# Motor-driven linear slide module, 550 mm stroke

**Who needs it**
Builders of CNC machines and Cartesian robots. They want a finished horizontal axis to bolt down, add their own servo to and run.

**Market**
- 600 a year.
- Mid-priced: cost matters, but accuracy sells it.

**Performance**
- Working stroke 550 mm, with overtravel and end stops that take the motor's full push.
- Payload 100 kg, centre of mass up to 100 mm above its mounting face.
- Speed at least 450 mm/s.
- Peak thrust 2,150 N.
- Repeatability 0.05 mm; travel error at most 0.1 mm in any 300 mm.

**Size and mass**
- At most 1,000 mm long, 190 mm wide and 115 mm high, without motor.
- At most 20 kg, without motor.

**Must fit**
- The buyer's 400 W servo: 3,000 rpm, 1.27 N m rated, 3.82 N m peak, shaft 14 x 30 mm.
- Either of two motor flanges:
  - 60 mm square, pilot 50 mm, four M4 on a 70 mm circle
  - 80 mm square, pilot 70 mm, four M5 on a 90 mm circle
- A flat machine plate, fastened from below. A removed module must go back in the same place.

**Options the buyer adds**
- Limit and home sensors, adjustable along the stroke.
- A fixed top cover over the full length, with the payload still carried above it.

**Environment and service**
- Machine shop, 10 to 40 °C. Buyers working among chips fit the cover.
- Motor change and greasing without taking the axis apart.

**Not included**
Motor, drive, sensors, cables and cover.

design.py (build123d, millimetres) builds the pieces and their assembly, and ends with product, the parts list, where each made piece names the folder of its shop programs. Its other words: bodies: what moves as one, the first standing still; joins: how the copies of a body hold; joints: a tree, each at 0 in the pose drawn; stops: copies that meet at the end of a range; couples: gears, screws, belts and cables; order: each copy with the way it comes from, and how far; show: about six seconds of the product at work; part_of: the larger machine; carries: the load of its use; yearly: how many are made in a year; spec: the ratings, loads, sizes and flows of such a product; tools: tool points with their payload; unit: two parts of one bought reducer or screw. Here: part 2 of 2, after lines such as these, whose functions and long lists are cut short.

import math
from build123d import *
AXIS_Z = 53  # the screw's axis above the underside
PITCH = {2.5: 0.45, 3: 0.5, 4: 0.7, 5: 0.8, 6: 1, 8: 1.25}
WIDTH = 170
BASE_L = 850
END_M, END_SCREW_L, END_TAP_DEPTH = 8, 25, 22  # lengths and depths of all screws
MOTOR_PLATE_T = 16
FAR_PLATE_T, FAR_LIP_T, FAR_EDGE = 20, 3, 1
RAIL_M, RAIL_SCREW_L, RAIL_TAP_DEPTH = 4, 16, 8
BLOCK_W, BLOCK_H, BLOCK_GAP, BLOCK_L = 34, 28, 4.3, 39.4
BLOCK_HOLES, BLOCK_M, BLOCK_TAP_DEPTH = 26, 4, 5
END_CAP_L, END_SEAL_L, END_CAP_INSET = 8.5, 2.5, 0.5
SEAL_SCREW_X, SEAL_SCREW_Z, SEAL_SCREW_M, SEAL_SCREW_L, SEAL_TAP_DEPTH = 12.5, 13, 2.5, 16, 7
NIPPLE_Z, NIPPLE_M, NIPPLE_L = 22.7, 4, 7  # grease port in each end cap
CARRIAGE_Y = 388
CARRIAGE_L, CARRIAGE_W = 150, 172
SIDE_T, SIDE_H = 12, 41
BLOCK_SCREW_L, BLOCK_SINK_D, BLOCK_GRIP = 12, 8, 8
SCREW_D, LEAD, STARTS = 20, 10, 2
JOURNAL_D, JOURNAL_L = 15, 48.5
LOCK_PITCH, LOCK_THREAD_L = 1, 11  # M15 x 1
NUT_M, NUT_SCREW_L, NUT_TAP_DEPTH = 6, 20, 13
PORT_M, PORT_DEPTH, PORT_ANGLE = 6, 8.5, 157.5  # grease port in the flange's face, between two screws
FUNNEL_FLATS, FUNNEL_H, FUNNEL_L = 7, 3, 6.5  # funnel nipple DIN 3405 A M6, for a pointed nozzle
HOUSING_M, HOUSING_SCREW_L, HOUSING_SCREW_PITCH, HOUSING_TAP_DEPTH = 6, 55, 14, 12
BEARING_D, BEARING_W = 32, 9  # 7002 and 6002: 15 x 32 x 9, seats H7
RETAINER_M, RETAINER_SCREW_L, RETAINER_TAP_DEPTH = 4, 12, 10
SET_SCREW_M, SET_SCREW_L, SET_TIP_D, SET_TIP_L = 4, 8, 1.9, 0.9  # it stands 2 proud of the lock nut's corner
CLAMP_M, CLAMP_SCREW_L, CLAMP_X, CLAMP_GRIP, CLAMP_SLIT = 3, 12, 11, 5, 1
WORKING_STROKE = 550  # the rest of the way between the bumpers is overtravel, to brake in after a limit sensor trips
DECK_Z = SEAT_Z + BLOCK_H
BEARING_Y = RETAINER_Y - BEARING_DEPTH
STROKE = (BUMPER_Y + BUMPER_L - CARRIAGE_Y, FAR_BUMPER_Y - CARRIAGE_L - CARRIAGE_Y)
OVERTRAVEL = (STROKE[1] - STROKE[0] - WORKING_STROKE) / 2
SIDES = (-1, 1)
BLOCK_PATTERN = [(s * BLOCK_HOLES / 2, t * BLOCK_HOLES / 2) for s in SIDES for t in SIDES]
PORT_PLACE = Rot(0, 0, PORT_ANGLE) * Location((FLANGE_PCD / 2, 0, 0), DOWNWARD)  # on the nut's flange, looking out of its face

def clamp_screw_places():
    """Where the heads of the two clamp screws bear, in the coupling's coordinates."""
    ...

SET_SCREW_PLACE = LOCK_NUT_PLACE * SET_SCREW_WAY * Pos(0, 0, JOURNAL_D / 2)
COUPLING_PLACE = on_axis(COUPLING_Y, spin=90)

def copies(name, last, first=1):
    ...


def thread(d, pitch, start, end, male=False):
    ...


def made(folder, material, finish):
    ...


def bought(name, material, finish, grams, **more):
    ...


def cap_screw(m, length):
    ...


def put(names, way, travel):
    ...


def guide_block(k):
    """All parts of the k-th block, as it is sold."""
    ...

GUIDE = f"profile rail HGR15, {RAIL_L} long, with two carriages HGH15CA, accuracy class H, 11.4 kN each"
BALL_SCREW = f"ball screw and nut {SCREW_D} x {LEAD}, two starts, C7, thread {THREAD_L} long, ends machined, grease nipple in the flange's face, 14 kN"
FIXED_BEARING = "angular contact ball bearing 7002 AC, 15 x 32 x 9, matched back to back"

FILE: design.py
SET_SCREW = "set screw with brass tip M4 x 8, socket 2"
NIPPLE_THREAD = thread(NIPPLE_M, PITCH[NIPPLE_M], (0, 0, 0), (0, 0, -NIPPLE_L), male=True)
UP, MOTOR_END, FAR_END = [0, 0, 1], [0, -1, 0], [0, 1, 0]
NUT_PARTS = ["Ball nut-1", *copies("Nut wiper", 2), *copies("Ball deflector", 3), "Funnel nipple-1"]
BLOCK_PARTS = [name for k in range(1, 5) for name in guide_block(k)]
DEGREES_PER_MM = 360 / LEAD
PAYLOAD_KG = 100
PEAK_THRUST, PEAK_TORQUE = 2150, 3.82  # N and N m, with a 400 W servo at its peak and 90% efficiency

# The axis is sold bare: motor, encoder, brake, limit sensors, their cables and the stop circuit belong to the machine that it goes into.
product = {
    "name": f"Ball screw linear module, size {WIDTH}, {WORKING_STROKE} mm stroke",
    "yearly": 600,
    "part_of": "CNC machine",
    "pieces": {
        "Base": made("base", "aluminium 6063-T6", "aluminium"),
        "Motor plate": made("motor_plate", "aluminium 6061-T6", "aluminium"),
        "Far plate": made("far_plate", "aluminium 6061-T6", "aluminium"),
        "Carriage": made("carriage", "aluminium 6063-T6", "aluminium"),
        "Bearing housing": made("bearing_housing", "aluminium 6061-T6", "aluminium"),
        "Retainer": made("retainer", "steel C45", "blackened steel"),
        "Long collar": made("long_collar", "steel C45", "blackened steel"),
        "Short collar": made("short_collar", "steel C45", "blackened steel"),
        "Lock nut": made("lock_nut", "steel C45", "blackened steel"),
        "Bumper": made("bumper", "TPU", "#7fb452 plastic"),
        "Far bumper": made("far_bumper", "TPU", "#7fb452 plastic"),
        "Rail": bought(GUIDE, "hardened steel", "dark grey steel", 1090),
        "Guide block": bought(GUIDE, "hardened steel", "ground steel", 160, threads=[
            thread(BLOCK_M, PITCH[BLOCK_M], (x, y, BLOCK_H), (x, y, BLOCK_H - BLOCK_TAP_DEPTH)) for x, y in BLOCK_PATTERN] + [
            thread(SEAL_SCREW_M, PITCH[SEAL_SCREW_M], (s * SEAL_SCREW_X, t * BLOCK_L / 2, SEAL_SCREW_Z), (s * SEAL_SCREW_X, t * (BLOCK_L / 2 - SEAL_TAP_DEPTH), SEAL_SCREW_Z))
            for s in SIDES for t in SIDES]),
        "End cap": bought(GUIDE, "acetal (POM)", "#1f6b4a plastic", 6, threads=[
            thread(NIPPLE_M, PITCH[NIPPLE_M], (0, BLOCK_L / 2 + END_CAP_L, NIPPLE_Z), (0, BLOCK_L / 2, NIPPLE_Z))]),
        "End seal": bought(GUIDE, "rubber NBR", "#a01820 plastic", 2.5),
        "Seal screw": bought(GUIDE, "steel", "blackened steel", 0.6, threads=[thread(SEAL_SCREW_M, PITCH[SEAL_SCREW_M], (0, 0, 0), (0, 0, -SEAL_SCREW_L), male=True)]),
        "Grease nipple": bought(GUIDE, "steel", "zinc steel", 1.3, threads=[NIPPLE_THREAD]),
        "Grease plug": bought(GUIDE, "steel", "blackened steel", 0.5, threads=[NIPPLE_THREAD]),
        "Ball screw": bought(BALL_SCREW, "hardened steel", "bright steel", 1690, threads=[
            thread(JOURNAL_D, LOCK_PITCH, (0, 0, -JOURNAL_L), (0, 0, LOCK_THREAD_L - JOURNAL_L), male=True)]),
        "Ball nut": bought(BALL_SCREW, "hardened steel", "dark grey steel", 330, threads=[
            thread(PORT_M, PITCH[PORT_M], PORT_PLACE.position, (PORT_PLACE * Pos(0, 0, -PORT_DEPTH)).position)]),
        "Funnel nipple": bought(BALL_SCREW, "steel", "blackened steel", 2, threads=[thread(PORT_M, PITCH[PORT_M], (0, 0, 0), (0, 0, -FUNNEL_L), male=True)]),
        "Nut wiper": bought(BALL_SCREW, "acetal (POM)", "black plastic", 1.5),
        "Ball deflector": bought(BALL_SCREW, "PPS-GF40", "black plastic", 0.7),
        "Fixed bearing outer ring": bought(FIXED_BEARING, "bearing steel", "ground steel", 15),
        "Fixed bearing inner ring": bought(FIXED_BEARING, "bearing steel", "ground steel", 15),
        "Floating bearing outer ring": {"bought": "BEARING 6002"},
        "Floating bearing inner ring": {"bought": "BEARING 6002"},
        "Shim": bought("shim ring 22 x 32 x 0.5, steel, DIN 988", "steel", "bright steel", 1.6),
        "Lip seal": bought("rotary shaft seal 20 x 26 x 4, single lip, nbr", "rubber", "black rubber", 1.8),
        "Circlip": bought("shaft circlip DIN 471 15 x 1, groove 14.3 x 1.1", "spring steel", "blackened spring steel", 0.7, flexible=True),
        "Coupling": bought("double disc clamp coupling 32 x 37, bores 14 and 12, 4 N m rated, 8 peak", "aluminium", "aluminium", 62, threads=[
            thread(CLAMP_M, PITCH[CLAMP_M], (place * Pos(0, 0, -CLAMP_GRIP - CLAMP_SLIT / 2)).position, (place * Pos(0, 0, -CLAMP_SCREW_L - 2)).position)
            for place in clamp_screw_places()]),
        "Clamp screw": cap_screw(CLAMP_M, CLAMP_SCREW_L),
        "Set screw": bought(SET_SCREW, "steel, 45H", "black steel", 0.5, threads=[
            thread(SET_SCREW_M, PITCH[SET_SCREW_M], (0, 0, SET_TIP_L), (0, 0, SET_SCREW_L), male=True)]),
        "Brass tip": bought(SET_SCREW, "brass", "brass", 0.05),
        "Dowel": bought("hardened dowel pin 4 m6 x 16, steel, ISO 8734", "hardened steel, 60 HRC", "ground steel", 1.6),
        "End screw": cap_screw(END_M, END_SCREW_L),
        "Rail screw": cap_screw(RAIL_M, RAIL_SCREW_L),
        "Block screw": cap_screw(BLOCK_M, BLOCK_SCREW_L),
        "Nut screw": cap_screw(NUT_M, NUT_SCREW_L),
        "Housing screw": cap_screw(HOUSING_M, HOUSING_SCREW_L),
        "Retainer screw": cap_screw(RETAINER_M, RETAINER_SCREW_L),
    },
    "bodies": {
        "frame": ["Base-1"],
        "spindle": ["Ball screw-1", *copies("Fixed bearing inner ring", 2), "Floating bearing inner ring-1", "Circlip-1", "Long collar-1", "Short collar-1",
                    "Lock nut-1", "Set screw-1", "Brass tip-1", "Coupling-1", *copies("Clamp screw", 2), "Bumper-1", "Far bumper-1"],
        "carriage": ["Carriage-1", *NUT_PARTS, *copies("Nut screw", 6), *BLOCK_PARTS, *copies("Block screw", 16)],
    },
    "joins": [
        *[[pin, "Base-1", "press"] for pin in copies("Dowel", 6)],
        ["Lip seal-1", "Bearing housing-1", "press"],
        ["Lip seal-2", "Retainer-1", "press"],
        *[[ring, "Ball screw-1", "press"] for ring in [*copies("Fixed bearing inner ring", 2), "Floating bearing inner ring-1"]],
        *[[ring, "Ball screw-1", "press"] for ring in ("Bumper-1", "Far bumper-1")],
        ["Circlip-1", "Ball screw-1", "snap"],
        ["Coupling-1", "Ball screw-1", "clamp"],
    ],
    "joints": [
        {"name": "Screw", "type": "hinge", "on": "frame", "moves": "spindle", "at": [0, BEARING_Y + BEARING_W, AXIS_Z], "axis": MOTOR_END},
        {"name": "stroke", "type": "slide", "on": "frame", "moves": "carriage", "at": [0, CARRIAGE_Y + CARRIAGE_L / 2, DECK_Z], "axis": FAR_END, "range": list(STROKE)},
    ],
    "couples": [{"follows": "screw", "drive": "stroke", "ratio": DEGREES_PER_MM, "between": ["Ball screw-1", "Ball nut-1"], "unit": True}],
    "stops": [
        {"joint": "stroke", "at": STROKE[0], "between": ["Ball nut-1", "Bumper-1"]},
        {"joint": "stroke", "at": STROKE[1], "between": ["Carriage-1", "Far bumper-1"]},
    ],
    "tools": [{"on": "Carriage-1", "at": [0, CARRIAGE_Y + CARRIAGE_L / 2, DECK_Z + SIDE_H], "payload_kg": PAYLOAD_KG}],
    "carries": [{"on": ["Carriage-1"], "newtons": round(9.81 * PAYLOAD_KG)}],
    # The screws of nut, blocks and retainer go in with thread locker, the nut's with a slow-curing one
    "order": [
        {"put": ["Base-1"]},
        put(copies("Dowel", 2), MOTOR_END, 20),
        put(copies("Dowel", 4, 3), FAR_END, 20),
        put(copies("Dowel", 6, 5), UP, 60),
        put(copies("Rail", 2), UP, 40),
        put(copies("Rail screw", 26), UP, 45),  # with each rail pushed against its shoulder
        {"put": guide_block(2) + guide_block(4), "path": [[0, -480, 0], [0, 0, 40]]},
        {"put": guide_block(1) + guide_block(3), "path": [[0, -400, 0], [0, 0, 40]]},
        {"group": "lid", "steps": [{"put": ["Retainer-1"]}, put(["Lip seal-2"], MOTOR_END, 15), put(["Short collar-1"], FAR_END, 15)]},
        {"group": "support", "steps": [
            {"put": ["Bearing housing-1"]},
            put(["Lip seal-1"], FAR_END, 35),
            put(["Fixed bearing outer ring-1", "Fixed bearing inner ring-1"], FAR_END, 30),
            put(["Fixed bearing outer ring-2", "Fixed bearing inner ring-2"], FAR_END, 20),
            put(["Shim-1"], FAR_END, 10),
            put(["@lid"], FAR_END, 15),
            put(copies("Retainer screw", 4), FAR_END, 20),
            put(["Long collar-1"], MOTOR_END, 15)]},
        {"group": "drive", "steps": [
            {"put": ["Ball screw-1", *NUT_PARTS]},
            put(["Carriage-1"], FAR_END, 490),
            put(copies("Nut screw", 6), MOTOR_END, 30),  # only run down, so that the nut can still shift on its seat
            put(["Bumper-1"], MOTOR_END, 90),
            put(["Far bumper-1"], FAR_END, 55),
            put(["Floating bearing outer ring-1", "Floating bearing inner ring-1"], FAR_END, 20),
            put(["Circlip-1"], FAR_END, 10),
            put(["@support"], MOTOR_END, 70),
            put(["Lock nut-1"], MOTOR_END, 30),
            put(["Set screw-1", "Brass tip-1"], list(SET_SCREW_PLACE.z_axis.direction), 15),
            put(["Coupling-1"], MOTOR_END, 20),
            *[put([name], list((COUPLING_PLACE * place).z_axis.direction), 25) for name, place in zip(copies("Clamp screw", 2), clamp_screw_places())]]},
        put(["@drive"], UP, 60),
        put(copies("Block screw", 8), UP, 50),  # with the carriage's reference edge pushed against these two blocks
        put(copies("Block screw", 16, 9), UP, 50),
        put(["Far plate-1"], FAR_END, 25),
        put(copies("End screw", 8, 5), FAR_END, 40),
        put(copies("Housing screw", 4), UP, 70),
        # The carriage is now run to 40 off its stop at the motor end, where the screw centres the nut, and the nut's screws are tightened
        put(["Motor plate-1"], MOTOR_END, 15),
        put(copies("End screw", 4), MOTOR_END, 40),
    ],
    "show": [
        {"move": {"stroke": STROKE[1] - OVERTRAVEL}, "seconds": 1.2},
        {"move": {"stroke": STROKE[0] + OVERTRAVEL}, "seconds": 2},
        {"move": {"stroke": -140}, "seconds": 0.7},
        {"move": {"stroke": 140}, "seconds": 1.2},
        {"move": {"stroke": 0}, "seconds": 0.9},
    ],
    "spec": {
        "size": [CARRIAGE_W, MOTOR_PLATE_T + BASE_L + FAR_PLATE_T, DECK_Z + SIDE_H],
        "grams": 15000,
        "mates": [["Motor plate-1", "PCD 70"], ["Motor plate-1", "PCD 90"]],
        "loads": [{"on": "Carriage-1", "newtons": PEAK_THRUST, "way": FAR_END}, {"joint": "screw", "newton_metres": PEAK_TORQUE}],
    },
}
